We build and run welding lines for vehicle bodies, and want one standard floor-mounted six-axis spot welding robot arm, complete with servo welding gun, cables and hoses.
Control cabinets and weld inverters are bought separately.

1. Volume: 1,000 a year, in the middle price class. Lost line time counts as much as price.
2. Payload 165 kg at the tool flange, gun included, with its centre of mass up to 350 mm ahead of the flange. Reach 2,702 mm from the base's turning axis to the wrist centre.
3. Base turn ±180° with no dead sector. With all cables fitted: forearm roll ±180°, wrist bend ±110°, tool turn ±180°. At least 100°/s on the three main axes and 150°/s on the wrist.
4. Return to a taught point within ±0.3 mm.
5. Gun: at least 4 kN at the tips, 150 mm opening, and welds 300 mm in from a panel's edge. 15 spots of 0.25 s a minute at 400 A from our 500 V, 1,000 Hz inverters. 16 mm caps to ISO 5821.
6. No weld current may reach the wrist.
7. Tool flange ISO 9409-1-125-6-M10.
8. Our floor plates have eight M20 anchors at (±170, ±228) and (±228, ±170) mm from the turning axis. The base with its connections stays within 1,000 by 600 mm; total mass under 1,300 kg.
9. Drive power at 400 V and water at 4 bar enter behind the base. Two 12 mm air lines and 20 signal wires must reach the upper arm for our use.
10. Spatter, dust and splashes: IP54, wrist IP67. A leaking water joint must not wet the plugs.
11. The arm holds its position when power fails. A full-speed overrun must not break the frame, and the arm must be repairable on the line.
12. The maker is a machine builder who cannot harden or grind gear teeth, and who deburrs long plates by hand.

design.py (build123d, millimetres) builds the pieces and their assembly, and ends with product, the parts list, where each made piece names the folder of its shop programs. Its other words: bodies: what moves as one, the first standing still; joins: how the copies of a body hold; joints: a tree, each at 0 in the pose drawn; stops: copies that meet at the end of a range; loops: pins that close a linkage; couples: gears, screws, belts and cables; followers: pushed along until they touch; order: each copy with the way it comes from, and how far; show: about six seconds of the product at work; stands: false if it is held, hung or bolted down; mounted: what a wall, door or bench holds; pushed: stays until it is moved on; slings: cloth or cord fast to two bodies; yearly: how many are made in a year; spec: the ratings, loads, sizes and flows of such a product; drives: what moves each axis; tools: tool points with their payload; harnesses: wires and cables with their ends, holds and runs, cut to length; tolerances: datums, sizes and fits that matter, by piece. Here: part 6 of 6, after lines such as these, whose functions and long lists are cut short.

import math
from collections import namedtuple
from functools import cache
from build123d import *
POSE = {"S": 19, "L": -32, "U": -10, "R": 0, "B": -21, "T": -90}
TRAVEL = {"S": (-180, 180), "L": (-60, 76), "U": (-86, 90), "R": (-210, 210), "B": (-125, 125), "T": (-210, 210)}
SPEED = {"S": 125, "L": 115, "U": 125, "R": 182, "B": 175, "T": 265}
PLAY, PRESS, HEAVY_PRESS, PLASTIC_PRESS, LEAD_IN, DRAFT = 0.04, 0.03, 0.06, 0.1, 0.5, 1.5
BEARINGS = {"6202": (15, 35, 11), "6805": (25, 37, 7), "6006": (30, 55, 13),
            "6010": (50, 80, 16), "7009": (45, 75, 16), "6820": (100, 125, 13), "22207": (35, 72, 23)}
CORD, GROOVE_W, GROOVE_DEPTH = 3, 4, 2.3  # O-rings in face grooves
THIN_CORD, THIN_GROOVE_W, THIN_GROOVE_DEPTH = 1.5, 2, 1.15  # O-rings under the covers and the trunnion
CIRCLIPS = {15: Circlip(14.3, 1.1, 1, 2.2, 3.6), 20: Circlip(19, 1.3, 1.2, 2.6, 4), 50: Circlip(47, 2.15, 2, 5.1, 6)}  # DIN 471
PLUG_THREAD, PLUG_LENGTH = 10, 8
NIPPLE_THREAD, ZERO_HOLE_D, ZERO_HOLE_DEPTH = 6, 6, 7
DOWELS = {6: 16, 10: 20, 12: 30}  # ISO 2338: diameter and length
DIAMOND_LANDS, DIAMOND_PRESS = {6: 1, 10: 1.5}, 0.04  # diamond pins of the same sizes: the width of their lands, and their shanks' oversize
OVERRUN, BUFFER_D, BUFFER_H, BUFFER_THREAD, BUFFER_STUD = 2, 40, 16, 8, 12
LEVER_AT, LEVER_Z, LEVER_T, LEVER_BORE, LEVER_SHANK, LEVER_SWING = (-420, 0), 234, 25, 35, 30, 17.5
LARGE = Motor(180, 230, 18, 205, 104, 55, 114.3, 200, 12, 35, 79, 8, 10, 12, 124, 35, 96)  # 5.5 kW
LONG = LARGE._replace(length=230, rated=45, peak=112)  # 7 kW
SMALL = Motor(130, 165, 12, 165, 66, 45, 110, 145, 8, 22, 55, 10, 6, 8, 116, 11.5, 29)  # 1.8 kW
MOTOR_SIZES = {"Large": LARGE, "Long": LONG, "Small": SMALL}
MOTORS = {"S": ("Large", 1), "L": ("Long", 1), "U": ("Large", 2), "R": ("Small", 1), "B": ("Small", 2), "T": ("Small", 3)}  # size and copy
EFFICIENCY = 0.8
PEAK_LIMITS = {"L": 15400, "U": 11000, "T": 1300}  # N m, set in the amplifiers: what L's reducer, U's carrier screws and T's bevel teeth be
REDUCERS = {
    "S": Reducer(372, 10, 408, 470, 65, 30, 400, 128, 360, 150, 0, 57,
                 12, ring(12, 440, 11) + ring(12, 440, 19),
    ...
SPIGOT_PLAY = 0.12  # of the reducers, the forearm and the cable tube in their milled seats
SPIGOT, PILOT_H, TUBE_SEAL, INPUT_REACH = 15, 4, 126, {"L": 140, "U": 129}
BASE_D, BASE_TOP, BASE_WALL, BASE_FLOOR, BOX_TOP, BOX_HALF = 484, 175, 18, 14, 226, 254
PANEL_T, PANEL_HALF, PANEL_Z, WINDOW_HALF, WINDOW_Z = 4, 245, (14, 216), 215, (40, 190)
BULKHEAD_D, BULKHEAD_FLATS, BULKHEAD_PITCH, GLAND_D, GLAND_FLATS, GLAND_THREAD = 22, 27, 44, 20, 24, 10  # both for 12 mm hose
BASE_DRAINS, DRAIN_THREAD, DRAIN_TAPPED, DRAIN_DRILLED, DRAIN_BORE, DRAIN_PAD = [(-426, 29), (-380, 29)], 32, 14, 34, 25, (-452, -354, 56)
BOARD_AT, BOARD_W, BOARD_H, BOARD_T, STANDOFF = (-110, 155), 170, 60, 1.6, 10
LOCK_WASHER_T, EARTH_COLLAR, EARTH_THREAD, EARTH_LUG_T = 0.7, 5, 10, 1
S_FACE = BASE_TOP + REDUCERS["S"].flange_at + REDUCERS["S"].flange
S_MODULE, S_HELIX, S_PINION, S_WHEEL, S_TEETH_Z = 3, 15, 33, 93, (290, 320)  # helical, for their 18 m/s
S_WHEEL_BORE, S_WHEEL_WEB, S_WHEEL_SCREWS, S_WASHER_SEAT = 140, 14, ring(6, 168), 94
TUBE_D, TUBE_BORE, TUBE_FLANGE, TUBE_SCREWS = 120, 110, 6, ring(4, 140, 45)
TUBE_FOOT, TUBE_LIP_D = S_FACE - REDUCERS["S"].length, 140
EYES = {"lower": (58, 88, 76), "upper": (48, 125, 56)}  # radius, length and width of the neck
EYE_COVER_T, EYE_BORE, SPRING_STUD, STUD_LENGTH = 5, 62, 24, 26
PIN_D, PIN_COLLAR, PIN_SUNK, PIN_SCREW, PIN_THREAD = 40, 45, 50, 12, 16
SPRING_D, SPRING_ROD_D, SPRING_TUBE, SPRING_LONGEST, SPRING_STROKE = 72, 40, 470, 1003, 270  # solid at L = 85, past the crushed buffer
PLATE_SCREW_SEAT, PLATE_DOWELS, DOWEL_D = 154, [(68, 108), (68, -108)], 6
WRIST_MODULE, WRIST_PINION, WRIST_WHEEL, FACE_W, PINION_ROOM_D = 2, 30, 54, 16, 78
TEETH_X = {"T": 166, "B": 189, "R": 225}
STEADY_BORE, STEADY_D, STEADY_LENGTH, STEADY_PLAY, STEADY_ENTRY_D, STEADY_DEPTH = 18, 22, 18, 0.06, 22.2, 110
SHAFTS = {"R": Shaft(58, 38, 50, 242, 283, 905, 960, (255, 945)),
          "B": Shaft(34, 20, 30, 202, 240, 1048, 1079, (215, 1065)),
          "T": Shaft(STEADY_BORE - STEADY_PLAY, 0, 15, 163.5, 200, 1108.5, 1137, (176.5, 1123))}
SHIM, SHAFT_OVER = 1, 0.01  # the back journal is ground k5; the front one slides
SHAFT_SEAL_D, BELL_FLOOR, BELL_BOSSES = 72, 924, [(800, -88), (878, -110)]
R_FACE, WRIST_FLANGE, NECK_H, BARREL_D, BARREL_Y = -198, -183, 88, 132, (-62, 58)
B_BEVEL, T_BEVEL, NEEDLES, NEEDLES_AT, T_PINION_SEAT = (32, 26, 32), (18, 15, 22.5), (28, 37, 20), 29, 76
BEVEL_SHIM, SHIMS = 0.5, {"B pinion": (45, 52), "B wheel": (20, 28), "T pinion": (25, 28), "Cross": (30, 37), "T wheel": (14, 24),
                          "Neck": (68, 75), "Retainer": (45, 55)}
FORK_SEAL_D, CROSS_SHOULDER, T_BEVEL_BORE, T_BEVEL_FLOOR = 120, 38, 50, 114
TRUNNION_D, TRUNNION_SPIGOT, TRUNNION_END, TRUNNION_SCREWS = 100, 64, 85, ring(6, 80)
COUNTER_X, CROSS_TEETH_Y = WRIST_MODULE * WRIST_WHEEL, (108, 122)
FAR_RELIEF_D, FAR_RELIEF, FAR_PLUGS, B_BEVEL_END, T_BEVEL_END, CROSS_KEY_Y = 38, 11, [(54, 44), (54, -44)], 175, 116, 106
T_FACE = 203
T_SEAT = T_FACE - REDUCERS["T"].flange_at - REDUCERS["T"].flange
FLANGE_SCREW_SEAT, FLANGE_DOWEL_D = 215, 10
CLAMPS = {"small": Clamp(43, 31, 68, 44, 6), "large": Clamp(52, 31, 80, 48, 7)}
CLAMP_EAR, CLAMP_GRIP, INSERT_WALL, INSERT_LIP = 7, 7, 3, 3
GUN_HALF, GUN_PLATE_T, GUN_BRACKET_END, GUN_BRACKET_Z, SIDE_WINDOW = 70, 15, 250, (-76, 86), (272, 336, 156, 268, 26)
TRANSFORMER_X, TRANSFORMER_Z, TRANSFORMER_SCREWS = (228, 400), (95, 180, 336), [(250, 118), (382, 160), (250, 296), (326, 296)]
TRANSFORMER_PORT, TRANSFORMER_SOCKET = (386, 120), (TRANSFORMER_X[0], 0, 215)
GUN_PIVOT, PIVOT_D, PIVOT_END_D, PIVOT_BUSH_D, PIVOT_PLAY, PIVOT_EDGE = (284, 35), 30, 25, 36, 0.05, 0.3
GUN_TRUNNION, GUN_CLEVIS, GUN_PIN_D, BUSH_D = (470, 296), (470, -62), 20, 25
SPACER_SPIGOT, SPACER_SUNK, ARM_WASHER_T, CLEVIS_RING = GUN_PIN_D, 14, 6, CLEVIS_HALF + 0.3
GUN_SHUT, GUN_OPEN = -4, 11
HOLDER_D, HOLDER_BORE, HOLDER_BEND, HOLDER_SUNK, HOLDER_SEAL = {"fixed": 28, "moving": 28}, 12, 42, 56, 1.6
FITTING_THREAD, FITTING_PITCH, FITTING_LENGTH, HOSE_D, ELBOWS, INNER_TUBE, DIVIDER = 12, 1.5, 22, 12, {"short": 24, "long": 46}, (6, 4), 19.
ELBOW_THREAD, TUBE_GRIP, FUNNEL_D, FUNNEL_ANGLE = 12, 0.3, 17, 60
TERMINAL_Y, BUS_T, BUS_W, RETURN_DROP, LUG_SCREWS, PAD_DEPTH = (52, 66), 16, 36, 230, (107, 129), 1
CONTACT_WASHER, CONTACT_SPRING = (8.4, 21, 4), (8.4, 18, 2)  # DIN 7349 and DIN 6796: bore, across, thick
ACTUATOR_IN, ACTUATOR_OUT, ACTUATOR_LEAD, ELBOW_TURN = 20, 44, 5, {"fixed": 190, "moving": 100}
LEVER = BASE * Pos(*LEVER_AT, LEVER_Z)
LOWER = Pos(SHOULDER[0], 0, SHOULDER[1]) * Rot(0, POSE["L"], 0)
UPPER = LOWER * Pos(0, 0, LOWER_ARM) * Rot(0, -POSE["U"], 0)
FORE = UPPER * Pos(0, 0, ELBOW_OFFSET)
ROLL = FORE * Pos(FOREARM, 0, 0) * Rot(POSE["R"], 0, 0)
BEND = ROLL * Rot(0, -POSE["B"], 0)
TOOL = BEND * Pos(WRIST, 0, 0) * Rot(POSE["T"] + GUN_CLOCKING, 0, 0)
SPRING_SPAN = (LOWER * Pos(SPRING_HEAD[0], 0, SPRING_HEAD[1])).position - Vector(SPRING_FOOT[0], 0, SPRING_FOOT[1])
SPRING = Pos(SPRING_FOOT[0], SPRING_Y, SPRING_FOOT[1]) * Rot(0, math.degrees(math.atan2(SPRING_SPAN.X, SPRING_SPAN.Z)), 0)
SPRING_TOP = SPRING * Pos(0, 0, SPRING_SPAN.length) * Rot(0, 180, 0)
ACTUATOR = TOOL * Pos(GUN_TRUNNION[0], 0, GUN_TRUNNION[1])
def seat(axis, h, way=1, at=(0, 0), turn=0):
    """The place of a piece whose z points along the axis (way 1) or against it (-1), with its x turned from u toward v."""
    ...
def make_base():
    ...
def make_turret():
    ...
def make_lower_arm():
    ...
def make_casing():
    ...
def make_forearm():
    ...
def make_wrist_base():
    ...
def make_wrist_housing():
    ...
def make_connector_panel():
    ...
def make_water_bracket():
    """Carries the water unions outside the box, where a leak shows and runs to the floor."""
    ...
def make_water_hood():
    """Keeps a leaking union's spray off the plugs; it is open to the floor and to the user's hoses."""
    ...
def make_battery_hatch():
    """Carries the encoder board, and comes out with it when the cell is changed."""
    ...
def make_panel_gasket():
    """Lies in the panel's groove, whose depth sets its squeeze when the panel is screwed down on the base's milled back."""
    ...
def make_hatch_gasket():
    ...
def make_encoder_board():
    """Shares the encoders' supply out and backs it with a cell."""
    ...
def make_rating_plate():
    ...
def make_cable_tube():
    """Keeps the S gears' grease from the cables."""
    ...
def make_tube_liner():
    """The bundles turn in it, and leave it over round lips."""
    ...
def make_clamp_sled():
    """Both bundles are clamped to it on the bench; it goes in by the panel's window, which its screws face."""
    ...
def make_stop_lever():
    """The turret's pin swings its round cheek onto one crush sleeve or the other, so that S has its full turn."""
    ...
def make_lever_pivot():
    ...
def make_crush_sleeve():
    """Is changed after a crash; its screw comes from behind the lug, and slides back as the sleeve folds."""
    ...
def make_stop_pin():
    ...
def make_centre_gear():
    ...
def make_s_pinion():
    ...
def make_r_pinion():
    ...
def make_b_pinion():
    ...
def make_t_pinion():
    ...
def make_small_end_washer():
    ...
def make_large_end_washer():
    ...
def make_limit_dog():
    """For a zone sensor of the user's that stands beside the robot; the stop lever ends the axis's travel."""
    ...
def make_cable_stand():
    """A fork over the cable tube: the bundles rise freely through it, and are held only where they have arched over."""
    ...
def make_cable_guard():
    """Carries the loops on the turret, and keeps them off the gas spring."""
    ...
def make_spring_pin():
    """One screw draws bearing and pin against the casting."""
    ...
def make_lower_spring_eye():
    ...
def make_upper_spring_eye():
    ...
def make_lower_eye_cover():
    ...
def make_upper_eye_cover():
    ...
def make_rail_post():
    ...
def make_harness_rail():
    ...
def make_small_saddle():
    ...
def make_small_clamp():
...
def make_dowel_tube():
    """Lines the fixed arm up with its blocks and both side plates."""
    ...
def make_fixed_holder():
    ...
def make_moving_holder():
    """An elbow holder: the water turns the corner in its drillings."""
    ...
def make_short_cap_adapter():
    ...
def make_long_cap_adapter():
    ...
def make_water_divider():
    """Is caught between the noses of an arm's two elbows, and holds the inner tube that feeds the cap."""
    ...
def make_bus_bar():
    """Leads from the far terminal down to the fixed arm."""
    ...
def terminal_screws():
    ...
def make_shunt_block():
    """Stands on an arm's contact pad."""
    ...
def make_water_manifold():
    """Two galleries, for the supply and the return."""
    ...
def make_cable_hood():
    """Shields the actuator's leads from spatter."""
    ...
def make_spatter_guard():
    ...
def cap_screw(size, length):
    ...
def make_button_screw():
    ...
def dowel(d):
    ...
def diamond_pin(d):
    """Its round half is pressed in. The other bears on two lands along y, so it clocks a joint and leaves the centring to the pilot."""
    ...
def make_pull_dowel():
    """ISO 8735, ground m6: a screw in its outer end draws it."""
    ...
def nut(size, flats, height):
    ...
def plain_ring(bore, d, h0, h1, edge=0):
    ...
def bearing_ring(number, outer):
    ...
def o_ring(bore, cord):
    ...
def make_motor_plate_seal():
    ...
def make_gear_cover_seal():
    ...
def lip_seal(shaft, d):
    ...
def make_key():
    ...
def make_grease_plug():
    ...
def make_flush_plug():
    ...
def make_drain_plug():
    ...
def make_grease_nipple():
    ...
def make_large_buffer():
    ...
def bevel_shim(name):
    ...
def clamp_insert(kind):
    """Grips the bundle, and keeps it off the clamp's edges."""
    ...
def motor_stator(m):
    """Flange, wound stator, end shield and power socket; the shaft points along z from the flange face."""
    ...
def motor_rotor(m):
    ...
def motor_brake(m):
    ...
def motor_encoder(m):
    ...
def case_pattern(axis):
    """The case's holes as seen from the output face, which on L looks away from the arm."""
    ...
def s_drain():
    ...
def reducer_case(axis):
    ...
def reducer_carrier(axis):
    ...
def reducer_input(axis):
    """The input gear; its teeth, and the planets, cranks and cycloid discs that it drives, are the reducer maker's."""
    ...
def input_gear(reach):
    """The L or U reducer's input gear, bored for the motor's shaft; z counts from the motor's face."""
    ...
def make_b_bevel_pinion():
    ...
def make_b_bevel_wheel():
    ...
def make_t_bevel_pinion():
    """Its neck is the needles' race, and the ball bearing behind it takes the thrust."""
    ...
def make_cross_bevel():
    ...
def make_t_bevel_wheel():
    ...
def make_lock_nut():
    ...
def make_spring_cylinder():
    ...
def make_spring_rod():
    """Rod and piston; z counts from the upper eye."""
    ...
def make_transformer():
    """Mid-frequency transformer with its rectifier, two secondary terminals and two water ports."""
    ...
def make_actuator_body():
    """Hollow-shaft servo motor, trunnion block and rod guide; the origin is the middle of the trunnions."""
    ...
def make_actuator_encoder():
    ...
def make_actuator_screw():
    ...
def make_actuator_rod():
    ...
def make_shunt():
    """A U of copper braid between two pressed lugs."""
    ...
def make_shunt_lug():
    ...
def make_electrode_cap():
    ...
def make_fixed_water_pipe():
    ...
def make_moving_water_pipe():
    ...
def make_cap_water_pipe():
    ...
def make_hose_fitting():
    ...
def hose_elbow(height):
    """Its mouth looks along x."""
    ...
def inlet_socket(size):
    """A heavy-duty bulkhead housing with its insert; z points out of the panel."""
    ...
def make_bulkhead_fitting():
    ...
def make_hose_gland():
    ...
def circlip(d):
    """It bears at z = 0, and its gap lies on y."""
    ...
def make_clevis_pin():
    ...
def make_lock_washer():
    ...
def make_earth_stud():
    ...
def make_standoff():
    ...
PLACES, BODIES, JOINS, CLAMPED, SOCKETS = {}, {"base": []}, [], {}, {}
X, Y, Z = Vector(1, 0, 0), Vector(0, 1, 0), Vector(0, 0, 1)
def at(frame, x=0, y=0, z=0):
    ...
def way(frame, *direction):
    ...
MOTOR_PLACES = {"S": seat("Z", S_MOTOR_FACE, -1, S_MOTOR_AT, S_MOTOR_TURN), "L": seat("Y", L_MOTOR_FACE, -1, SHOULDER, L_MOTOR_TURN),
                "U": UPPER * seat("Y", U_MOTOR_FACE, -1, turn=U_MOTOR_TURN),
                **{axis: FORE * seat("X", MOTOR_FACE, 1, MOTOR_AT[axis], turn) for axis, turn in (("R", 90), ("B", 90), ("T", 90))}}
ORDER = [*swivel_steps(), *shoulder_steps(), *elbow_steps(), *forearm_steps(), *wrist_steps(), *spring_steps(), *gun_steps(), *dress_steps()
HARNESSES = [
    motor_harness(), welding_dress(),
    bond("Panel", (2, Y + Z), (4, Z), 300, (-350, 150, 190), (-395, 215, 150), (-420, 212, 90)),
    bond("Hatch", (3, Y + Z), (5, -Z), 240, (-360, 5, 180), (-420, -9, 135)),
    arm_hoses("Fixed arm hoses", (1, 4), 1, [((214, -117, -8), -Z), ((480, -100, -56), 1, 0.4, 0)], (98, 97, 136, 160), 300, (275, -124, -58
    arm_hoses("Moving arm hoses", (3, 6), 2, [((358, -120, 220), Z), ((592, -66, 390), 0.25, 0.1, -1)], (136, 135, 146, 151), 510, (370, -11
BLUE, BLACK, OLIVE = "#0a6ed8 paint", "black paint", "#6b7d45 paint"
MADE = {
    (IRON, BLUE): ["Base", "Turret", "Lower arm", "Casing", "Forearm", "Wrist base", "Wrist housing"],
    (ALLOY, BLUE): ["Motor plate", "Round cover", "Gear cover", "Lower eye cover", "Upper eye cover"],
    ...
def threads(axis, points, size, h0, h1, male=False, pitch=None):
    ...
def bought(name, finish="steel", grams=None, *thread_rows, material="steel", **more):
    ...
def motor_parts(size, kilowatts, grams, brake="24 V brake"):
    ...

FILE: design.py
def reducer_parts(axis):
    r = REDUCERS[axis]
    name = f"{'hollow ' * (axis in 'SR')}two-stage cycloidal reducer {r.flange_d} mm, ratio {r.ratio}, with angular contact main bearings and lip seal"
    case = threads("Z", case_pattern(axis), r.case_screw, -r.flange_at - r.flange, -r.flange_at) * (axis == "L")
    carrier = threads("Z", r.out_holes, r.out_screw, 0, -2 * r.out_screw) * (axis != "B")
    tube, top = threads("Z", TUBE_SCREWS, 6, -r.length, 12 - r.length) * (axis == "S"), S_TEETH_Z[0] - S_FACE
    drain = [{**threads("Z", [(0, 0)], PLUG_THREAD, 0, 0)[0], "from": at(s_drain()), "to": at(s_drain(), z=-12)}] * (axis == "S")
    return {f"{axis} reducer case": bought(name, BLUE, None, case, drain), f"{axis} reducer carrier": bought(name, BLUE, None, carrier, tube),
            f"{axis} reducer input": bought(name, "steel", None, threads("Z", S_WHEEL_SCREWS, 8, top, top - 14) * (axis == "S"))}


def bearing_name(number):
    kind = {"6": "deep groove ball", "7": "angular contact ball", "2": "spherical roller"}[number[0]]
    if number in ("6202", "6006"):  # these shut the gaps between the nested shafts, and part the wrist's grease rooms
        return f"{kind} bearing {number}-2RS C3 with two lip seals"
    return f"BEARING {number}" if BEARINGS[number][0] <= 25 else f"{kind} bearing {number}" + {"22207": " W33 with grease groove", "6820": " C3"}.get(number, "")


# The mitre gears come from a gear cutter who has a bevel generator, each marked with its distance from the apex.
B_BEVELS, T_BEVELS = (f"case-hardened ground mitre gear, module {2 * heel / teeth:g}, {teeth} teeth" for teeth, _, heel in (B_BEVEL, T_BEVEL))
GAS_SPRING, SHUNT = f"nitrogen gas spring 23 kN, stroke {SPRING_STROKE}", "braided copper shunt, 450 mm2, with pressed and silvered lugs"
SERVO_ACTUATOR = "ball screw servo actuator 16 kN, 5 mm lead, with 400 V 2 kW motor, brake and encoder"
PORT = threads("Z", [(0, 0)], FITTING_THREAD, 0, -8, True, 1.5)
BOUGHT = {
    # Cap screws are of class 12.9; those in shaft ends, spring pins and cable clamps are set with thread locker.
    **{name: {"bought": name.replace("Screw", "ISO4762"), "finish": "blackened steel"} for name in PLACES if name.startswith("Screw")},
    **{name: {"bought": name.replace("Painted screw", "ISO4762"), "finish": "#0b4fb0 paint"} for name in PLACES if name.startswith("Painted")},
    **{name: {"bought": f"ORING {name.split()[1]}x{CORD}"} for name in PLACES if name.startswith("O-ring")},
    "O-ring 92": {"bought": f"ORING 92x{THIN_CORD}"},
    **{f"Bearing {number} {side}": bought(bearing_name(number)) for number in BEARINGS for side in ("inner", "outer")},
    **motor_parts("Large", 5.5, (16500, 7500, 2500, 500)), **motor_parts("Long", 7, (19300, 9000, 5500, 500), "24 V spring-applied brake of 70 N m"), **motor_parts("Small", 1.8, (5800, 2800, 1000, 300)),
    **{name: entry for axis in REDUCERS for name, entry in reducer_parts(axis).items()},
    "B bevel pinion": bought(f"{B_BEVELS}, on a hollow shank", "steel", None, threads("Z", [(0, 0)], 45, B_BEVEL_END, B_BEVEL_END - 25, True, 1.5)),
    "B bevel wheel": bought(f"{B_BEVELS}, bore 20"), "T bevel pinion": bought(f"{T_BEVELS}, on a socket shank"), "T bevel wheel": bought(f"{T_BEVELS}, bore 14"),
    "Cross bevel": bought(f"{T_BEVELS}, on a keyed shank", "steel", None, threads("Z", [(0, 0)], 8, CROSS_TEETH_Y[1] - 1, CROSS_TEETH_Y[1] - 21)),
    "Lock nut": bought("self-locking bearing nut, size KM9, M45 x 1.5", "steel", None, threads("Z", [(0, 0)], 45, 0, 10, False, 1.5)),
    "Key": bought("parallel key DIN 6885 A 5 x 5 x 22"), "Shim": bought("shim ring 15 x 20 x 1"),
    **{f"{name} shim": bought(f"{'keyed ' * name.endswith('wheel')}shim ring {bore} x {d} x {BEVEL_SHIM}") for name, (bore, d) in SHIMS.items()},
    "Needle bearing": bought("needle roller bearing NK 28/20"),
    "Steady bush": bought(f"oil-filled sintered bronze bush ISO 2795, {STEADY_BORE} x {STEADY_D} x {STEADY_LENGTH}", "bronze", material="bronze"),
    "Large buffer": bought(f"polyurethane stop buffer {BUFFER_D} x {BUFFER_H} on a steel plate with M8 stud", "black rubber", None,
                           threads("Z", [(0, 0)], BUFFER_THREAD, 0, -BUFFER_STUD, True), material="TPU"),
    **{f"{kind.capitalize()} insert": bought(f"slit rubber insert for a cable clamp, {c.bore - 2 * INSERT_WALL} in {c.bore}", "black rubber", material="rubber NBR")
       for kind, c in CLAMPS.items()},
    "Grease nipple": bought("grease nipple DIN 71412 A, M6", "zinc steel", None, threads("Z", [(0, 0)], NIPPLE_THREAD, 0, -5, True)),
    "Drain plug": bought("enclosure drain plug M32 x 1.5 with gauze", "brass", None, threads("Z", [(0, 0)], DRAIN_THREAD, 0, -GLAND_THREAD, True, FITTING_PITCH), material="brass"),
    "Eye seal": bought("radial lip seal 45 x 62 x 8", "black rubber", material="rubber NBR"),
    "Shaft seal": bought("radial lip seal 58 x 72 x 8", "black rubber", material="rubber NBR"),
    "Cheek seal": bought("radial lip seal 100 x 120 x 8", "black rubber", material="rubber NBR"),
    "Tube seal": bought("radial lip seal 120 x 140 x 8", "black rubber", material="rubber NBR"),
    "Motor plate seal": bought("O-ring 260 x 1.5", "black rubber", material="rubber NBR"),
    "Gear cover seal": bought("O-ring 198 x 1.5", "black rubber", material="rubber NBR"),
    "Flush plug": bought("socket screw plug M10, coated with sealant", BLUE, None, threads("Z", [(0, 0)], PLUG_THREAD, 0, -PLUG_LENGTH, True)),
    "Grease plug": bought("hexagon screw plug M10, coated with sealant", "zinc steel", None, threads("Z", [(0, 0)], PLUG_THREAD, 0, -PLUG_LENGTH, True)),
    "Dowel 6x16": {"bought": "ISO2338 6x16"},
    **{f"Diamond pin {d}x{DOWELS[d]}": bought(f"hardened diamond locating pin {d} x {DOWELS[d]}, shank {d + DIAMOND_PRESS:g}, head {d - PLAY:g}") for d in DIAMOND_LANDS},
    "Dowel 12x30": bought("pull dowel ISO 8735, 12 x 30", "steel", None, threads("Z", [(0, 0)], 6, 0, 12)),
    "Contact washer": bought("washer DIN 7349 8.4 x 21 x 4", "zinc steel"), "Conical washer": bought("conical spring washer DIN 6796 for M8", "blackened steel"),
    "Clevis pin": bought("hardened clevis pin 20 m6 x 96 with two circlip grooves"), "Heavy washer": bought("washer DIN 7349 13 x 30 x 6", "zinc steel"),
    "Earth stud": bought("earth stud M6 with hexagon collar", "brass", None, threads("Z", [(0, 0)], 6, 0, -EARTH_THREAD, True),
                         threads("Z", [(0, 0)], 6, EARTH_COLLAR, EARTH_COLLAR + EARTH_THREAD, True), material="brass"),
    "Lock washer": bought("toothed lock washer DIN 6797 A 6.4", "zinc steel"), "Nut M6": {"bought": "ISO4032 M6"},
    **{f"Circlip {d}": bought(f"circlip DIN 471 {d} x {clip.thick}", "blackened steel", flexible=clip.thick < 2) for d, clip in CIRCLIPS.items()},
    # Tightened to 2 N m, they press the drum's ABS with 15 MPa.
    "Button screw": bought("flanged button screw ISO 7380-2, M6 x 10, with locking patch", "blackened steel", None, threads("Z", [(0, 0)], 6, 0, -10, True)),
    "Nut M12": bought("all-metal lock nut ISO 7042, M12", "zinc steel", None, threads("Z", [(0, 0)], 12, 0, 12)),
    **{f"{which.capitalize()} holder seal": {"bought": f"ORING {d - 4}x2"} for which, d in HOLDER_D.items()},
    "Spring cylinder": bought(GAS_SPRING, "#2a2d31 paint", None, threads("Z", [(0, 0)], SPRING_STUD, EYES["lower"][1], EYES["lower"][1] - STUD_LENGTH, True)),
    "Spring rod": bought(GAS_SPRING, "chrome", None, threads("Z", [(0, 0)], SPRING_STUD, EYES["upper"][1], EYES["upper"][1] - STUD_LENGTH, True)),
    "Transformer": bought("water-cooled 1000 Hz welding transformer 75 kVA with rectifier, thermostat and 1 kilohm earthing resistor", "#d9932f paint", 29000,
                          *(threads("Y", TRANSFORMER_SCREWS, 10, side * GUN_HALF, side * (GUN_HALF - 18))
                            + threads("Y", [TRANSFORMER_PORT], FITTING_THREAD, side * GUN_HALF, side * (GUN_HALF - 12), False, 1.5)
                            + threads("Y", terminal_screws(), 8, *(side * y for y in TERMINAL_Y)) for side in (1, -1))),
    "Actuator body": bought(SERVO_ACTUATOR, OLIVE, 10500), "Actuator encoder": bought(SERVO_ACTUATOR, "#26292b paint", 1200),
    "Actuator screw": bought(SERVO_ACTUATOR, "steel", 3000), "Actuator rod": bought(SERVO_ACTUATOR, "steel", 2000),
    "Shunt": bought(SHUNT, "copper", 800, material="copper"), "Shunt lug": bought(SHUNT, "copper", material="copper"),
    "Electrode cap": bought("electrode cap ISO 5821 F1-16-20, CuCrZr", "copper", material="copper"),
    **{f"{which} water pipe": bought(f"PTFE tube 6 x 4 for the {use}", "white plastic", material="PTFE", flexible=True)
       for which, use in (("Fixed", "fixed arm"), ("Moving", "moving arm"), ("Cap", "long adapter"))},
    "Hose fitting": bought("push-in fitting M12 x 1.5 with sealing ring, for 12 mm hose", "brass", None, PORT, material="brass"),
    **{f"{kind} hose elbow": bought(f"{kind.lower()} push-in swivel elbow M12 x 1.5 with sealing ring, for 12 mm hose", "brass", None,
                                    threads("Z", [(0, 0)], FITTING_THREAD, 0, -ELBOW_THREAD, True, FITTING_PITCH), material="brass") for kind in ("Short", "Long")},
    "Bulkhead fitting": bought("push-in bulkhead union M22 x 1.5 for 12 mm hose", "brass", None,
                               threads("Z", [(0, 0)], BULKHEAD_D, 0, -FITTING_LENGTH, True, 1.5), material="brass"),
    "Bulkhead nut": bought("brass lock nut M22 x 1.5", "brass", None, threads("Z", [(0, 0)], BULKHEAD_D, 0, 6, False, 1.5), material="brass"),
    "Hose gland": bought("cable gland M20 x 1.5 for 10 to 14 mm", "brass", None, threads("Z", [(0, 0)], GLAND_D, 0, -GLAND_THREAD, True, 1.5), material="brass"),
    "Gland nut": bought("brass lock nut M20 x 1.5", "brass", None, threads("Z", [(0, 0)], GLAND_D, 0, 4, False, 1.5), material="brass"),
    "Short socket": bought("heavy-duty bulkhead connector, size 6 B, with its gasket", "grey paint", 220, material="aluminium"),
    "Long socket": bought("modular heavy-duty bulkhead connector, size 24 B, with its gasket", "grey paint", 480, material="aluminium"),
    "Standoff": bought("hexagon standoff M3 x 10", "brass", None, threads("Z", [(0, 0)], 3, 0, -PANEL_T, True), threads("Z", [(0, 0)], 3, STANDOFF, 3), material="brass")}


def copies(piece, shape):
    return [place * shape for place in PLACES[piece]]


if __name__ == "__main__":
    assembly = Compound(children=[
        *copies("Base", make_base()),  # Base
        *copies("Rating plate", make_rating_plate()),  # Rating plate
        *copies("Lock washer", make_lock_washer()),  # Lock washer
        *copies("Earth stud", make_earth_stud()),  # Earth stud
        *copies("Nut M6", nut(6, 10, 5.2)),  # Nut M6
        *copies("Large saddle", make_large_saddle()),  # Large saddle
        *copies("Small saddle", make_small_saddle()),  # Small saddle
        *copies("Large insert", clamp_insert("large")),  # Large insert
        *copies("Small insert", clamp_insert("small")),  # Small insert
        *copies("Clamp sled", make_clamp_sled()),  # Clamp sled
        *copies("Drain plug", make_drain_plug()),  # Drain plug
        *copies("Stop lever", make_stop_lever()),  # Stop lever
        *copies("Lever pivot", make_lever_pivot()),  # Lever pivot
        *copies("Stop pin", make_stop_pin()),  # Stop pin
        *copies("Crush sleeve", make_crush_sleeve()),  # Crush sleeve
        *copies("Large buffer", make_large_buffer()),  # Large buffer
        *copies("Tube liner", make_tube_liner()),  # Tube liner
        *copies("S reducer case", reducer_case("S")),  # S reducer case
        *copies("S reducer carrier", reducer_carrier("S")),  # S reducer carrier
        *copies("S reducer input", reducer_input("S")),  # S reducer input
        *copies("Centre gear", make_centre_gear()),  # Centre gear
        *copies("Cable tube", make_cable_tube()),  # Cable tube
        *copies("Turret", make_turret()),  # Turret
        *copies("Tube seal", lip_seal(TUBE_D - SPIGOT_PLAY, TUBE_LIP_D)),  # Tube seal
        *copies("Large motor stator", motor_stator(LARGE)),  # Large motor stator
        *copies("Large motor brake", motor_brake(LARGE)),  # Large motor brake
        *copies("Large motor encoder", motor_encoder(LARGE)),  # Large motor encoder
        *copies("Large motor rotor", motor_rotor(LARGE)),  # Large motor rotor
        *copies("Long motor stator", motor_stator(LONG)),  # Long motor stator
        *copies("Long motor brake", motor_brake(LONG)),  # Long motor brake
        *copies("Long motor encoder", motor_encoder(LONG)),  # Long motor encoder
        *copies("Long motor rotor", motor_rotor(LONG)),  # Long motor rotor
        *copies("S pinion", make_s_pinion()),  # S pinion
        *copies("Large end washer", make_large_end_washer()),  # Large end washer
        *copies("Limit dog", make_limit_dog()),  # Limit dog
        *copies("Grease plug", make_grease_plug()),  # Grease plug
        *copies("Flush plug", make_flush_plug()),  # Flush plug
        *copies("Cable stand", make_cable_stand()),  # Cable stand
        *copies("L reducer case", reducer_case("L")),  # L reducer case
        *copies("L reducer carrier", reducer_carrier("L")),  # L reducer carrier
        *copies("Lower arm", make_lower_arm()),  # Lower arm
        *copies("L reducer input", input_gear(INPUT_REACH["L"])),  # L reducer input
        *copies("U reducer case", reducer_case("U")),  # U reducer case
        *copies("U reducer carrier", reducer_carrier("U")),  # U reducer carrier
        *copies("Casing", make_casing()),  # Casing
        *copies("U reducer input", input_gear(INPUT_REACH["U"])),  # U reducer input
        *copies("Shaft seal", lip_seal(SHAFTS["R"].d, SHAFT_SEAL_D)),  # Shaft seal
        *copies("Forearm", make_forearm()),  # Forearm
        *copies("Drum ring", make_drum_ring()),  # Drum ring
        *copies("Bearing 6010 inner", bearing_ring("6010", outer=False)),  # Bearing 6010 inner
        *copies("Bearing 6010 outer", bearing_ring("6010", outer=True)),  # Bearing 6010 outer
        *copies("R shaft", make_r_shaft()),  # R shaft
        *copies("Circlip 50", circlip(50)),  # Circlip 50
        *copies("Key", make_key()),  # Key
        *copies("R wheel", make_r_wheel()),  # R wheel
        *copies("Bearing 6006 inner", bearing_ring("6006", outer=False)),  # Bearing 6006 inner
        *copies("Bearing 6006 outer", bearing_ring("6006", outer=True)),  # Bearing 6006 outer
        *copies("B shaft", make_b_shaft()),  # B shaft
        *copies("B wheel", make_b_wheel()),  # B wheel
        *copies("Bearing 6202 inner", bearing_ring("6202", outer=False)),  # Bearing 6202 inner
        *copies("Bearing 6202 outer", bearing_ring("6202", outer=True)),  # Bearing 6202 outer
        *copies("T shaft", make_t_shaft()),  # T shaft
        *copies("Shim", plain_ring(SHAFTS["T"].journal, 20, 0, SHIM)),  # Shim
        *copies("T wheel", make_t_wheel()),  # T wheel
        *copies("Circlip 15", circlip(15)),  # Circlip 15
        *copies("Dowel 6x16", dowel(DOWEL_D)),  # Dowel 6x16
        *copies("Diamond pin 6x16", diamond_pin(DOWEL_D)),  # Diamond pin 6x16
        *copies("Motor plate", make_motor_plate()),  # Motor plate
        *copies("Motor plate seal", make_motor_plate_seal()),  # Motor plate seal
        *copies("Elbow bracket", make_elbow_bracket()),  # Elbow bracket
        *copies("Small motor stator", motor_stator(SMALL)),  # Small motor stator
        *copies("Small motor brake", motor_brake(SMALL)),  # Small motor brake
        *copies("Small motor encoder", motor_encoder(SMALL)),  # Small motor encoder
        *copies("Small motor rotor", motor_rotor(SMALL)),  # Small motor rotor
        *copies("R pinion", make_r_pinion()),  # R pinion
        *copies("Small end washer", make_small_end_washer()),  # Small end washer
        *copies("B pinion", make_b_pinion()),  # B pinion
        *copies("T pinion", make_t_pinion()),  # T pinion
        *copies("Drum hoop", make_drum_hoop()),  # Drum hoop
        *copies("Near drum shell", make_near_drum_shell()),  # Near drum shell
        *copies("Button screw", make_button_screw()),  # Button screw
        *copies("R reducer case", reducer_case("R")),  # R reducer case
        *copies("R reducer carrier", reducer_carrier("R")),  # R reducer carrier
        *copies("R reducer input", reducer_input("R")),  # R reducer input
        *copies("B bevel pinion", make_b_bevel_pinion()),  # B bevel pinion
        *copies("Bearing 6805 inner", bearing_ring("6805", outer=False)),  # Bearing 6805 inner
        *copies("Bearing 6805 outer", bearing_ring("6805", outer=True)),  # Bearing 6805 outer
        *copies("T bevel pinion", make_t_bevel_pinion()),  # T bevel pinion
        *copies("Wrist base", make_wrist_base()),  # Wrist base
        *copies("Bearing 7009 inner", bearing_ring("7009", outer=False)),  # Bearing 7009 inner
        *copies("Bearing 7009 outer", bearing_ring("7009", outer=True)),  # Bearing 7009 outer
        *copies("Lock nut", make_lock_nut()),  # Lock nut
        *copies("Neck spacer", make_neck_spacer()),  # Neck spacer
        *copies("Wrist bracket", make_wrist_bracket()),  # Wrist bracket
        *copies("Wrist housing", make_wrist_housing()),  # Wrist housing
        *copies("B reducer case", reducer_case("B")),  # B reducer case
        *copies("B reducer carrier", reducer_carrier("B")),  # B reducer carrier
        *copies("B reducer input", reducer_input("B")),  # B reducer input
        *copies("B bevel wheel", make_b_bevel_wheel()),  # B bevel wheel
        *copies("Round cover", make_round_cover()),  # Round cover
        *copies("Trunnion", make_trunnion()),  # Trunnion
        *copies("Cross bevel", make_cross_bevel()),  # Cross bevel
        *copies("Cross spacer", make_cross_spacer()),  # Cross spacer
        *copies("Needle bearing", plain_ring(NEEDLES[0] + PLAY, NEEDLES[1], 0, NEEDLES[2], 0.3)),  # Needle bearing
        *copies("Steady bush", plain_ring(STEADY_BORE, STEADY_D + PRESS, 0, STEADY_LENGTH, 0.4)),  # Steady bush
        *copies("B pinion shim", bevel_shim("B pinion")),  # B pinion shim
        *copies("B wheel shim", bevel_shim("B wheel")),  # B wheel shim
        *copies("T pinion shim", bevel_shim("T pinion")),  # T pinion shim
        *copies("Cross shim", bevel_shim("Cross")),  # Cross shim
        *copies("T wheel shim", bevel_shim("T wheel")),  # T wheel shim
        *copies("Neck shim", bevel_shim("Neck")),  # Neck shim
        *copies("Retainer shim", bevel_shim("Retainer")),  # Retainer shim
        *copies("Bearing retainer", make_bearing_retainer()),  # Bearing retainer
        *copies("Cheek seal", lip_seal(TRUNNION_D, FORK_SEAL_D)),  # Cheek seal
        *copies("Bearing 6820 inner", bearing_ring("6820", outer=False)),  # Bearing 6820 inner
        *copies("Bearing 6820 outer", bearing_ring("6820", outer=True)),  # Bearing 6820 outer
        *copies("Cross wheel", make_cross_wheel()),  # Cross wheel
        *copies("Gear cover", make_gear_cover()),  # Gear cover
        *copies("Gear cover seal", make_gear_cover_seal()),  # Gear cover seal
        *copies("T reducer case", reducer_case("T")),  # T reducer case
        *copies("T reducer carrier", reducer_carrier("T")),  # T reducer carrier
        *copies("T reducer input", reducer_input("T")),  # T reducer input
        *copies("T bevel wheel", make_t_bevel_wheel()),  # T bevel wheel
        *copies("Tool flange", make_tool_flange()),  # Tool flange
        *copies("Spring cylinder", make_spring_cylinder()),  # Spring cylinder
        *copies("Spring rod", make_spring_rod()),  # Spring rod
        *copies("Spring pin", make_spring_pin()),  # Spring pin
        *copies("Lower spring eye", make_lower_spring_eye()),  # Lower spring eye
        *copies("Bearing 22207 inner", bearing_ring("22207", outer=False)),  # Bearing 22207 inner
        *copies("Bearing 22207 outer", bearing_ring("22207", outer=True)),  # Bearing 22207 outer
        *copies("Lower eye cover", make_lower_eye_cover()),  # Lower eye cover
        *copies("Upper spring eye", make_upper_spring_eye()),  # Upper spring eye
        *copies("Upper eye cover", make_upper_eye_cover()),  # Upper eye cover
        *copies("Eye seal", lip_seal(PIN_COLLAR, EYE_BORE)),  # Eye seal
        *copies("Grease nipple", make_grease_nipple()),  # Grease nipple
        *copies("Diamond pin 10x20", diamond_pin(FLANGE_DOWEL_D)),  # Diamond pin 10x20
        *copies("Gun adapter", make_gun_adapter()),  # Gun adapter
        *copies("Gun bracket", make_gun_bracket()),  # Gun bracket
        *copies("Side plate", make_side_plate()),  # Side plate
        *copies("Transformer", make_transformer()),  # Transformer
        *copies("Bus bar", make_bus_bar()),  # Bus bar
        *copies("Dowel tube", make_dowel_tube()),  # Dowel tube
        *copies("Arm block", make_arm_block()),  # Arm block
        *copies("Pivot bush", make_pivot_bush()),  # Pivot bush
        *copies("Insulating sheet", make_insulating_sheet()),  # Insulating sheet
        *copies("Insulating sleeve", make_insulating_sleeve()),  # Insulating sleeve
        *copies("Contact washer", plain_ring(*CONTACT_WASHER[:2], 0, CONTACT_WASHER[2])),  # Contact washer
        *copies("Conical washer", plain_ring(*CONTACT_SPRING[:2], 0, CONTACT_SPRING[2])),  # Conical washer
        *copies("Dowel 12x30", make_pull_dowel()),  # Dowel 12x30
        *copies("Rocker plate", make_rocker_plate()),  # Rocker plate
        *copies("Insulating bush", make_insulating_bush()),  # Insulating bush
        *copies("Gun pivot", make_gun_pivot()),  # Gun pivot
        *copies("Actuator body", make_actuator_body()),  # Actuator body
        *copies("Actuator encoder", make_actuator_encoder()),  # Actuator encoder
        *copies("Actuator screw", make_actuator_screw()),  # Actuator screw
        *copies("Actuator rod", make_actuator_rod()),  # Actuator rod
        *copies("Short spacer", make_short_spacer()),  # Short spacer
        *copies("Moving gun arm", make_moving_gun_arm()),  # Moving gun arm
        *copies("Heavy washer", plain_ring(13, 30, 0, ARM_WASHER_T)),  # Heavy washer
        *copies("Nut M12", nut(12, 18, 12)),  # Nut M12
        *copies("Fixed gun arm", make_fixed_gun_arm()),  # Fixed gun arm
        *copies("Clevis pin", make_clevis_pin()),  # Clevis pin
        *copies("Circlip 20", circlip(20)),  # Circlip 20
        *copies("Spatter guard", make_spatter_guard()),  # Spatter guard
        *copies("Shunt block", make_shunt_block()),  # Shunt block
        *copies("Shunt", make_shunt()),  # Shunt
        *copies("Shunt lug", make_shunt_lug()),  # Shunt lug
        *copies("Water divider", make_water_divider()),  # Water divider
        *copies("Fixed holder seal", o_ring(HOLDER_D["fixed"] - 4, 2)),  # Fixed holder seal
        *copies("Fixed holder", make_fixed_holder()),  # Fixed holder
        *copies("Short cap adapter", make_short_cap_adapter()),  # Short cap adapter
        *copies("Fixed water pipe", make_fixed_water_pipe()),  # Fixed water pipe
        *copies("Electrode cap", make_electrode_cap()),  # Electrode cap
        *copies("Short hose elbow", hose_elbow(ELBOWS["short"])),  # Short hose elbow
        *copies("Long hose elbow", hose_elbow(ELBOWS["long"])),  # Long hose elbow
        *copies("Moving holder seal", o_ring(HOLDER_D["moving"] - 4, 2)),  # Moving holder seal
        *copies("Moving holder", make_moving_holder()),  # Moving holder
        *copies("Long cap adapter", make_long_cap_adapter()),  # Long cap adapter
        *copies("Moving water pipe", make_moving_water_pipe()),  # Moving water pipe
        *copies("Cap water pipe", make_cap_water_pipe()),  # Cap water pipe
        *copies("Water manifold", make_water_manifold()),  # Water manifold
        *copies("Hose fitting", make_hose_fitting()),  # Hose fitting
        *copies("Cable hood", make_cable_hood()),  # Cable hood
        *copies("Cable guard", make_cable_guard()),  # Cable guard
        *copies("Rail post", make_rail_post()),  # Rail post
        *copies("Harness rail", make_harness_rail()),  # Harness rail
        *copies("User bracket", make_user_bracket()),  # User bracket
        *copies("Short socket", inlet_socket("Short")),  # Short socket
        *copies("Bulkhead fitting", make_bulkhead_fitting()),  # Bulkhead fitting
        *copies("Bulkhead nut", nut(BULKHEAD_D, BULKHEAD_FLATS, 6)),  # Bulkhead nut
        *copies("Hose gland", make_hose_gland()),  # Hose gland
        *copies("Gland nut", nut(GLAND_D, GLAND_FLATS, 4)),  # Gland nut
        *copies("Water bracket", make_water_bracket()),  # Water bracket
        *copies("Water hood", make_water_hood()),  # Water hood
        *copies("Large clamp", make_large_clamp()),  # Large clamp
        *copies("Small clamp", make_small_clamp()),  # Small clamp
        *copies("Far drum shell", make_far_drum_shell()),  # Far drum shell
        *copies("Horn plate", make_horn_plate()),  # Horn plate
        *copies("Panel gasket", make_panel_gasket()),  # Panel gasket
        *copies("Connector panel", make_connector_panel()),  # Connector panel
        *copies("Long socket", inlet_socket("Long")),  # Long socket
        *copies("Battery hatch", make_battery_hatch()),  # Battery hatch
        *copies("Hatch gasket", make_hatch_gasket()),  # Hatch gasket
        *copies("Standoff", make_standoff()),  # Standoff
        *copies("Encoder board", make_encoder_board()),  # Encoder board
        *copies("O-ring 92", o_ring(92, THIN_CORD)),  # O-ring 92
        *copies("O-ring 97", o_ring(97, CORD)),  # O-ring 97
        *copies("O-ring 113", o_ring(113, CORD)),  # O-ring 113
        *copies("O-ring 121", o_ring(121, CORD)),  # O-ring 121
        *copies("O-ring 123", o_ring(123, CORD)),  # O-ring 123
        *copies("O-ring 132", o_ring(132, CORD)),  # O-ring 132
        *copies("O-ring 152", o_ring(152, CORD)),  # O-ring 152
        *copies("O-ring 162", o_ring(162, CORD)),  # O-ring 162
        *copies("O-ring 180", o_ring(180, CORD)),  # O-ring 180
        *copies("O-ring 246", o_ring(246, CORD)),  # O-ring 246
        *copies("O-ring 278", o_ring(278, CORD)),  # O-ring 278
        *copies("O-ring 309", o_ring(309, CORD)),  # O-ring 309
        *copies("O-ring 402", o_ring(402, CORD)),  # O-ring 402
        *copies("Screw M3x6", cap_screw(3, 6)),  # Screw M3x6
        *copies("Screw M4x8", cap_screw(4, 8)),  # Screw M4x8
        *copies("Screw M4x10", cap_screw(4, 10)),  # Screw M4x10
        *copies("Screw M5x12", cap_screw(5, 12)),  # Screw M5x12
        *copies("Painted screw M5x12", cap_screw(5, 12)),  # Painted screw M5x12
        *copies("Screw M6x12", cap_screw(6, 12)),  # Screw M6x12
        *copies("Screw M6x16", cap_screw(6, 16)),  # Screw M6x16
        *copies("Painted screw M6x25", cap_screw(6, 25)),  # Painted screw M6x25
        *copies("Screw M6x45", cap_screw(6, 45)),  # Screw M6x45
        *copies("Screw M6x55", cap_screw(6, 55)),  # Screw M6x55
        *copies("Screw M6x65", cap_screw(6, 65)),  # Screw M6x65
        *copies("Screw M8x16", cap_screw(8, 16)),  # Screw M8x16
        *copies("Screw M8x20", cap_screw(8, 20)),  # Screw M8x20
        *copies("Screw M8x22", cap_screw(8, 22)),  # Screw M8x22
        *copies("Screw M8x25", cap_screw(8, 25)),  # Screw M8x25
        *copies("Painted screw M8x25", cap_screw(8, 25)),  # Painted screw M8x25
        *copies("Painted screw M8x30", cap_screw(8, 30)),  # Painted screw M8x30
        *copies("Screw M8x35", cap_screw(8, 35)),  # Screw M8x35
        *copies("Painted screw M8x35", cap_screw(8, 35)),  # Painted screw M8x35
        *copies("Painted screw M8x40", cap_screw(8, 40)),  # Painted screw M8x40
        *copies("Screw M8x40", cap_screw(8, 40)),  # Screw M8x40
        *copies("Screw M8x55", cap_screw(8, 55)),  # Screw M8x55
        *copies("Screw M8x60", cap_screw(8, 60)),  # Screw M8x60
        *copies("Screw M8x110", cap_screw(8, 110)),  # Screw M8x110
        *copies("Screw M8x120", cap_screw(8, 120)),  # Screw M8x120
        *copies("Painted screw M8x130", cap_screw(8, 130)),  # Painted screw M8x130
        *copies("Screw M10x30", cap_screw(10, 30)),  # Screw M10x30
        *copies("Screw M10x40", cap_screw(10, 40)),  # Screw M10x40
        *copies("Screw M10x60", cap_screw(10, 60)),  # Screw M10x60
        *copies("Painted screw M10x75", cap_screw(10, 75)),  # Painted screw M10x75
        *copies("Screw M10x80", cap_screw(10, 80)),  # Screw M10x80
        *copies("Screw M10x90", cap_screw(10, 90)),  # Screw M10x90
        *copies("Screw M10x110", cap_screw(10, 110)),  # Screw M10x110
        *copies("Screw M12x35", cap_screw(12, 35)),  # Screw M12x35
        *copies("Screw M12x45", cap_screw(12, 45)),  # Screw M12x45
        *copies("Painted screw M12x45", cap_screw(12, 45)),  # Painted screw M12x45
        *copies("Painted screw M12x50", cap_screw(12, 50)),  # Painted screw M12x50
        *copies("Screw M12x70", cap_screw(12, 70)),  # Screw M12x70
        *copies("Painted screw M12x80", cap_screw(12, 80)),  # Painted screw M12x80
        *copies("Screw M12x80", cap_screw(12, 80)),  # Screw M12x80
        *copies("Screw M12x120", cap_screw(12, 120)),  # Screw M12x120
        *copies("Screw M12x130", cap_screw(12, 130)),  # Screw M12x130
        *copies("Screw M12x200", cap_screw(12, 200)),  # Screw M12x200
        *copies("Screw M16x50", cap_screw(16, 50)),  # Screw M16x50
        *copies("Screw M16x90", cap_screw(16, 90)),  # Screw M16x90
    ])

def hinge(name, on, moves, frame, axis, **more):
    return {"name": name, "type": "hinge", "on": on, "moves": moves, "at": at(frame), "axis": way(frame, axis), **more}


def main_axis(name, on, moves, frame, axis):
    return hinge(name, on, moves, frame, axis, range=[limit - POSE[name] for limit in TRAVEL[name]])


def geared(follows, drive, ratio, *between, **more):
    return {"follows": follows, "drive": drive, "ratio": ratio, "between": between, **more}


def servo(axis, stage=1, **more):
    size, number = MOTORS[axis]
    m, ratio = MOTOR_SIZES[size], REDUCERS[axis].ratio * stage * EFFICIENCY
    return {"joint": axis, "by": [f"{size} motor stator-{number}", f"{size} motor rotor-{number}"],
            "rated": round(m.rated * ratio), "peak": PEAK_LIMITS.get(axis, round(m.peak * ratio)), "speed": SPEED[axis], "brake": True, **more}


WRIST_STAGE = WRIST_WHEEL / WRIST_PINION
SPRING_OUT = SPRING_LONGEST - SPRING_SPAN.length
product = {
    "name": "Six-axis spot welding robot with servo X gun",
    "yearly": 1000,
    "pieces": {**{name: {"folder": name.lower().replace(" ", "_"), "material": material, "finish": finish}
                  for (material, finish), names in MADE.items() for name in names}, **BOUGHT},
    "bodies": BODIES,
    "joins": JOINS,
    "joints": [
        main_axis("S", "base", "turret", Pos(0, 0, BASE_TOP), Z),
        main_axis("L", "turret", "lower arm", LOWER, Y),
        main_axis("U", "lower arm", "upper arm", UPPER, -Y),
        main_axis("R", "upper arm", "wrist base", ROLL * Pos(R_FACE), X),
        main_axis("B", "wrist base", "wrist", ROLL, -Y),
        main_axis("T", "wrist", "flange", BEND * Pos(T_FACE), X),
        hinge("gun", "flange", "gun arm", TOOL * seat("Y", 0, -1, GUN_PIVOT), Z, range=[GUN_SHUT, GUN_OPEN]),
        hinge("S stop", "base", "stop lever", LEVER, Z, range=[-LEVER_SWING, LEVER_SWING]),
        # What turns about the L or the B axis counts its turns from the reducer's case, as the ratios do.
        hinge("S gear", "turret", "S gear", Pos(0, 0, S_FACE), Z),
        *(hinge(f"{axis} motor", {"S": "turret", "L": "lower arm"}.get(axis, "upper arm"), f"{axis} motor", place, -Z if axis == "S" else Z)
          for axis, place in MOTOR_PLACES.items()),
        *(hinge(f"{axis} shaft", "upper arm", f"{axis} shaft", FORE * Pos(TEETH_X[axis]), X) for axis in SHAFTS),
        hinge("B gear", "wrist", "B gear", ROLL, Y),
        hinge("T cross", "wrist", "T cross", ROLL, Y),
        hinge("T counter", "wrist", "T counter", BEND * Pos(COUNTER_X), Y),
        hinge("T gear", "wrist", "T gear", BEND * Pos(T_SEAT), X),
        hinge("spring swing", "turret", "spring cylinder", SPRING, Y),
        {**hinge("spring stroke", "spring cylinder", "spring rod", SPRING, Z, range=[SPRING_OUT - SPRING_STROKE, SPRING_OUT]), "type": "slide"},
        hinge("actuator swing", "gun arm", "actuator", ACTUATOR, Y),
        {**hinge("actuator stroke", "actuator", "actuator rod", ACTUATOR, -Z, range=[-ACTUATOR_IN, ACTUATOR_OUT]), "type": "slide"},
        hinge("gun motor", "actuator", "gun motor", ACTUATOR, Z)],
    "stops": [{"joint": "gun", "at": GUN_SHUT, "between": ["Electrode cap-2", "Electrode cap-1"]},
              *({"joint": "S stop", "at": side * LEVER_SWING, "between": ["Stop lever-1", f"Crush sleeve-{k}"]} for k, side in ((1, -1), (2, 1)))],
    "followers": [{"joint": "S stop", "between": ["Stop lever-1", "Stop pin-1"], "pushed": True}],
    "loops": [{"between": ["spring rod", "lower arm"], "at": at(SPRING_TOP), "axis": way(SPRING_TOP, Y)},
              {"between": ["actuator rod", "flange"], "at": at(TOOL, GUN_CLEVIS[0], 0, GUN_CLEVIS[1]), "axis": way(TOOL, Y)}],
    # The wrist is coupled: the controller adds R to the B shaft's turns, and R - B to the T shaft's. The ratios leave that out
    "couples": [
        geared("S gear", "S", -REDUCERS["S"].ratio, "S reducer input-1", "S reducer carrier-1", unit=True),
        geared("S motor", "S gear", -S_WHEEL / S_PINION, "S pinion-1", "Centre gear-1"),
        *(geared(gear, axis, REDUCERS[axis].ratio, f"{axis} reducer input-1", f"{axis} reducer carrier-1", unit=True)
          for axis, gear in (("L", "L motor"), ("U", "U motor"), ("R", "R shaft"), ("B", "B gear"), ("T", "T gear"))),
        geared("B shaft", "B gear", 1 / REDUCERS["B"].ratio - 1, "B bevel pinion-1", "B bevel wheel-1"),
        geared("T counter", "T gear", -1, "Cross bevel-2", "T bevel wheel-1"),
        geared("T cross", "T counter", -1, "Cross wheel-1", "Cross wheel-2"),
        geared("T shaft", "T cross", 1, "T bevel pinion-1", "Cross bevel-1"),
        *(geared(f"{axis} motor", f"{axis} shaft", -WRIST_STAGE, f"{axis} pinion-1", f"{axis} wheel-1") for axis in SHAFTS),
        geared("gun motor", "actuator stroke", 360 / ACTUATOR_LEAD, "Actuator screw-1", "Actuator rod-1", unit=True)],
    "slings": [["Shunt-1", "flange", "gun arm"]],
    # With 165 kg 350 ahead of the flange, L carries 11.0 kN m stretched forward and 10.2 stretched back. The gas spring takes 5.7 and 3.2 at least,
    # which leaves the drive 5.3 and 7.0 of its rated 7.2.
    # T's motor turns with R as well as with B
    "drives": [
        servo("S", S_WHEEL / S_PINION), servo("L"), servo("U"),
        servo("R", WRIST_STAGE), servo("B", WRIST_STAGE, **{"with": "R"}), servo("T", WRIST_STAGE, **{"with": "B"}),
        # 7 kN without end and 16 kN while welding, 190 from the pivot: 4.6 kN at the caps
        {"joint": "gun", "by": ["Actuator body-1", "Actuator rod-1"], "rated": 1330, "peak": 3040, "speed": 75, "brake": True}],
    "tools": [{"on": "Tool flange-1", "at": at(TOOL), "payload_kg": 165}],  # the gun is part of this payload
    "harnesses": HARNESSES,
    "order": ORDER,
    "show": [
        {"move": {"gun": 9, "S": -35, "L": 42, "U": -8, "B": 49}, "seconds": 1.6},
        {"move": {"gun": GUN_SHUT}, "seconds": 0.5}, {"move": {"gun": 6}, "seconds": 0.4},
        {"move": {"S": 10, "L": 55, "U": 12, "R": 45, "B": -20, "T": -70}, "seconds": 1.5},
        {"move": {"gun": GUN_SHUT}, "seconds": 0.5}, {"move": {"gun": 9}, "seconds": 0.4},
        {"move": {"gun": 0, "S": 0, "L": 0, "U": 0, "R": 0, "B": 0, "T": 0}, "seconds": 1.6}],
    "tolerances": {"together": [["Gun bracket", "Side plate"]]},  # the pull dowels' holes; a bracket stays with its gun
    "stands": False,
    "mounted": ["Base-1"],
    "spec": {"grams": 1090000,  # 970 kg of arm; gun and dress are estimated at 120 kg
             "mates": [["Tool flange-1", "PCD 125"]], "volts": 400,
             "loads": [{"on": "Tool flange-1", "newtons": 1620, "way": [0, 0, -1], "at": at(TOOL)}],
             "flows": [{"of": "water", "bar": 4, "in": at(supply, FITTING_LENGTH - 3, 0, ELBOWS["short"]), "out": at(back, FITTING_LENGTH - 3, 0, ELBOWS["long"])}
                       for supply, back in zip(PLACES["Short hose elbow"], PLACES["Long hose elbow"])]}}
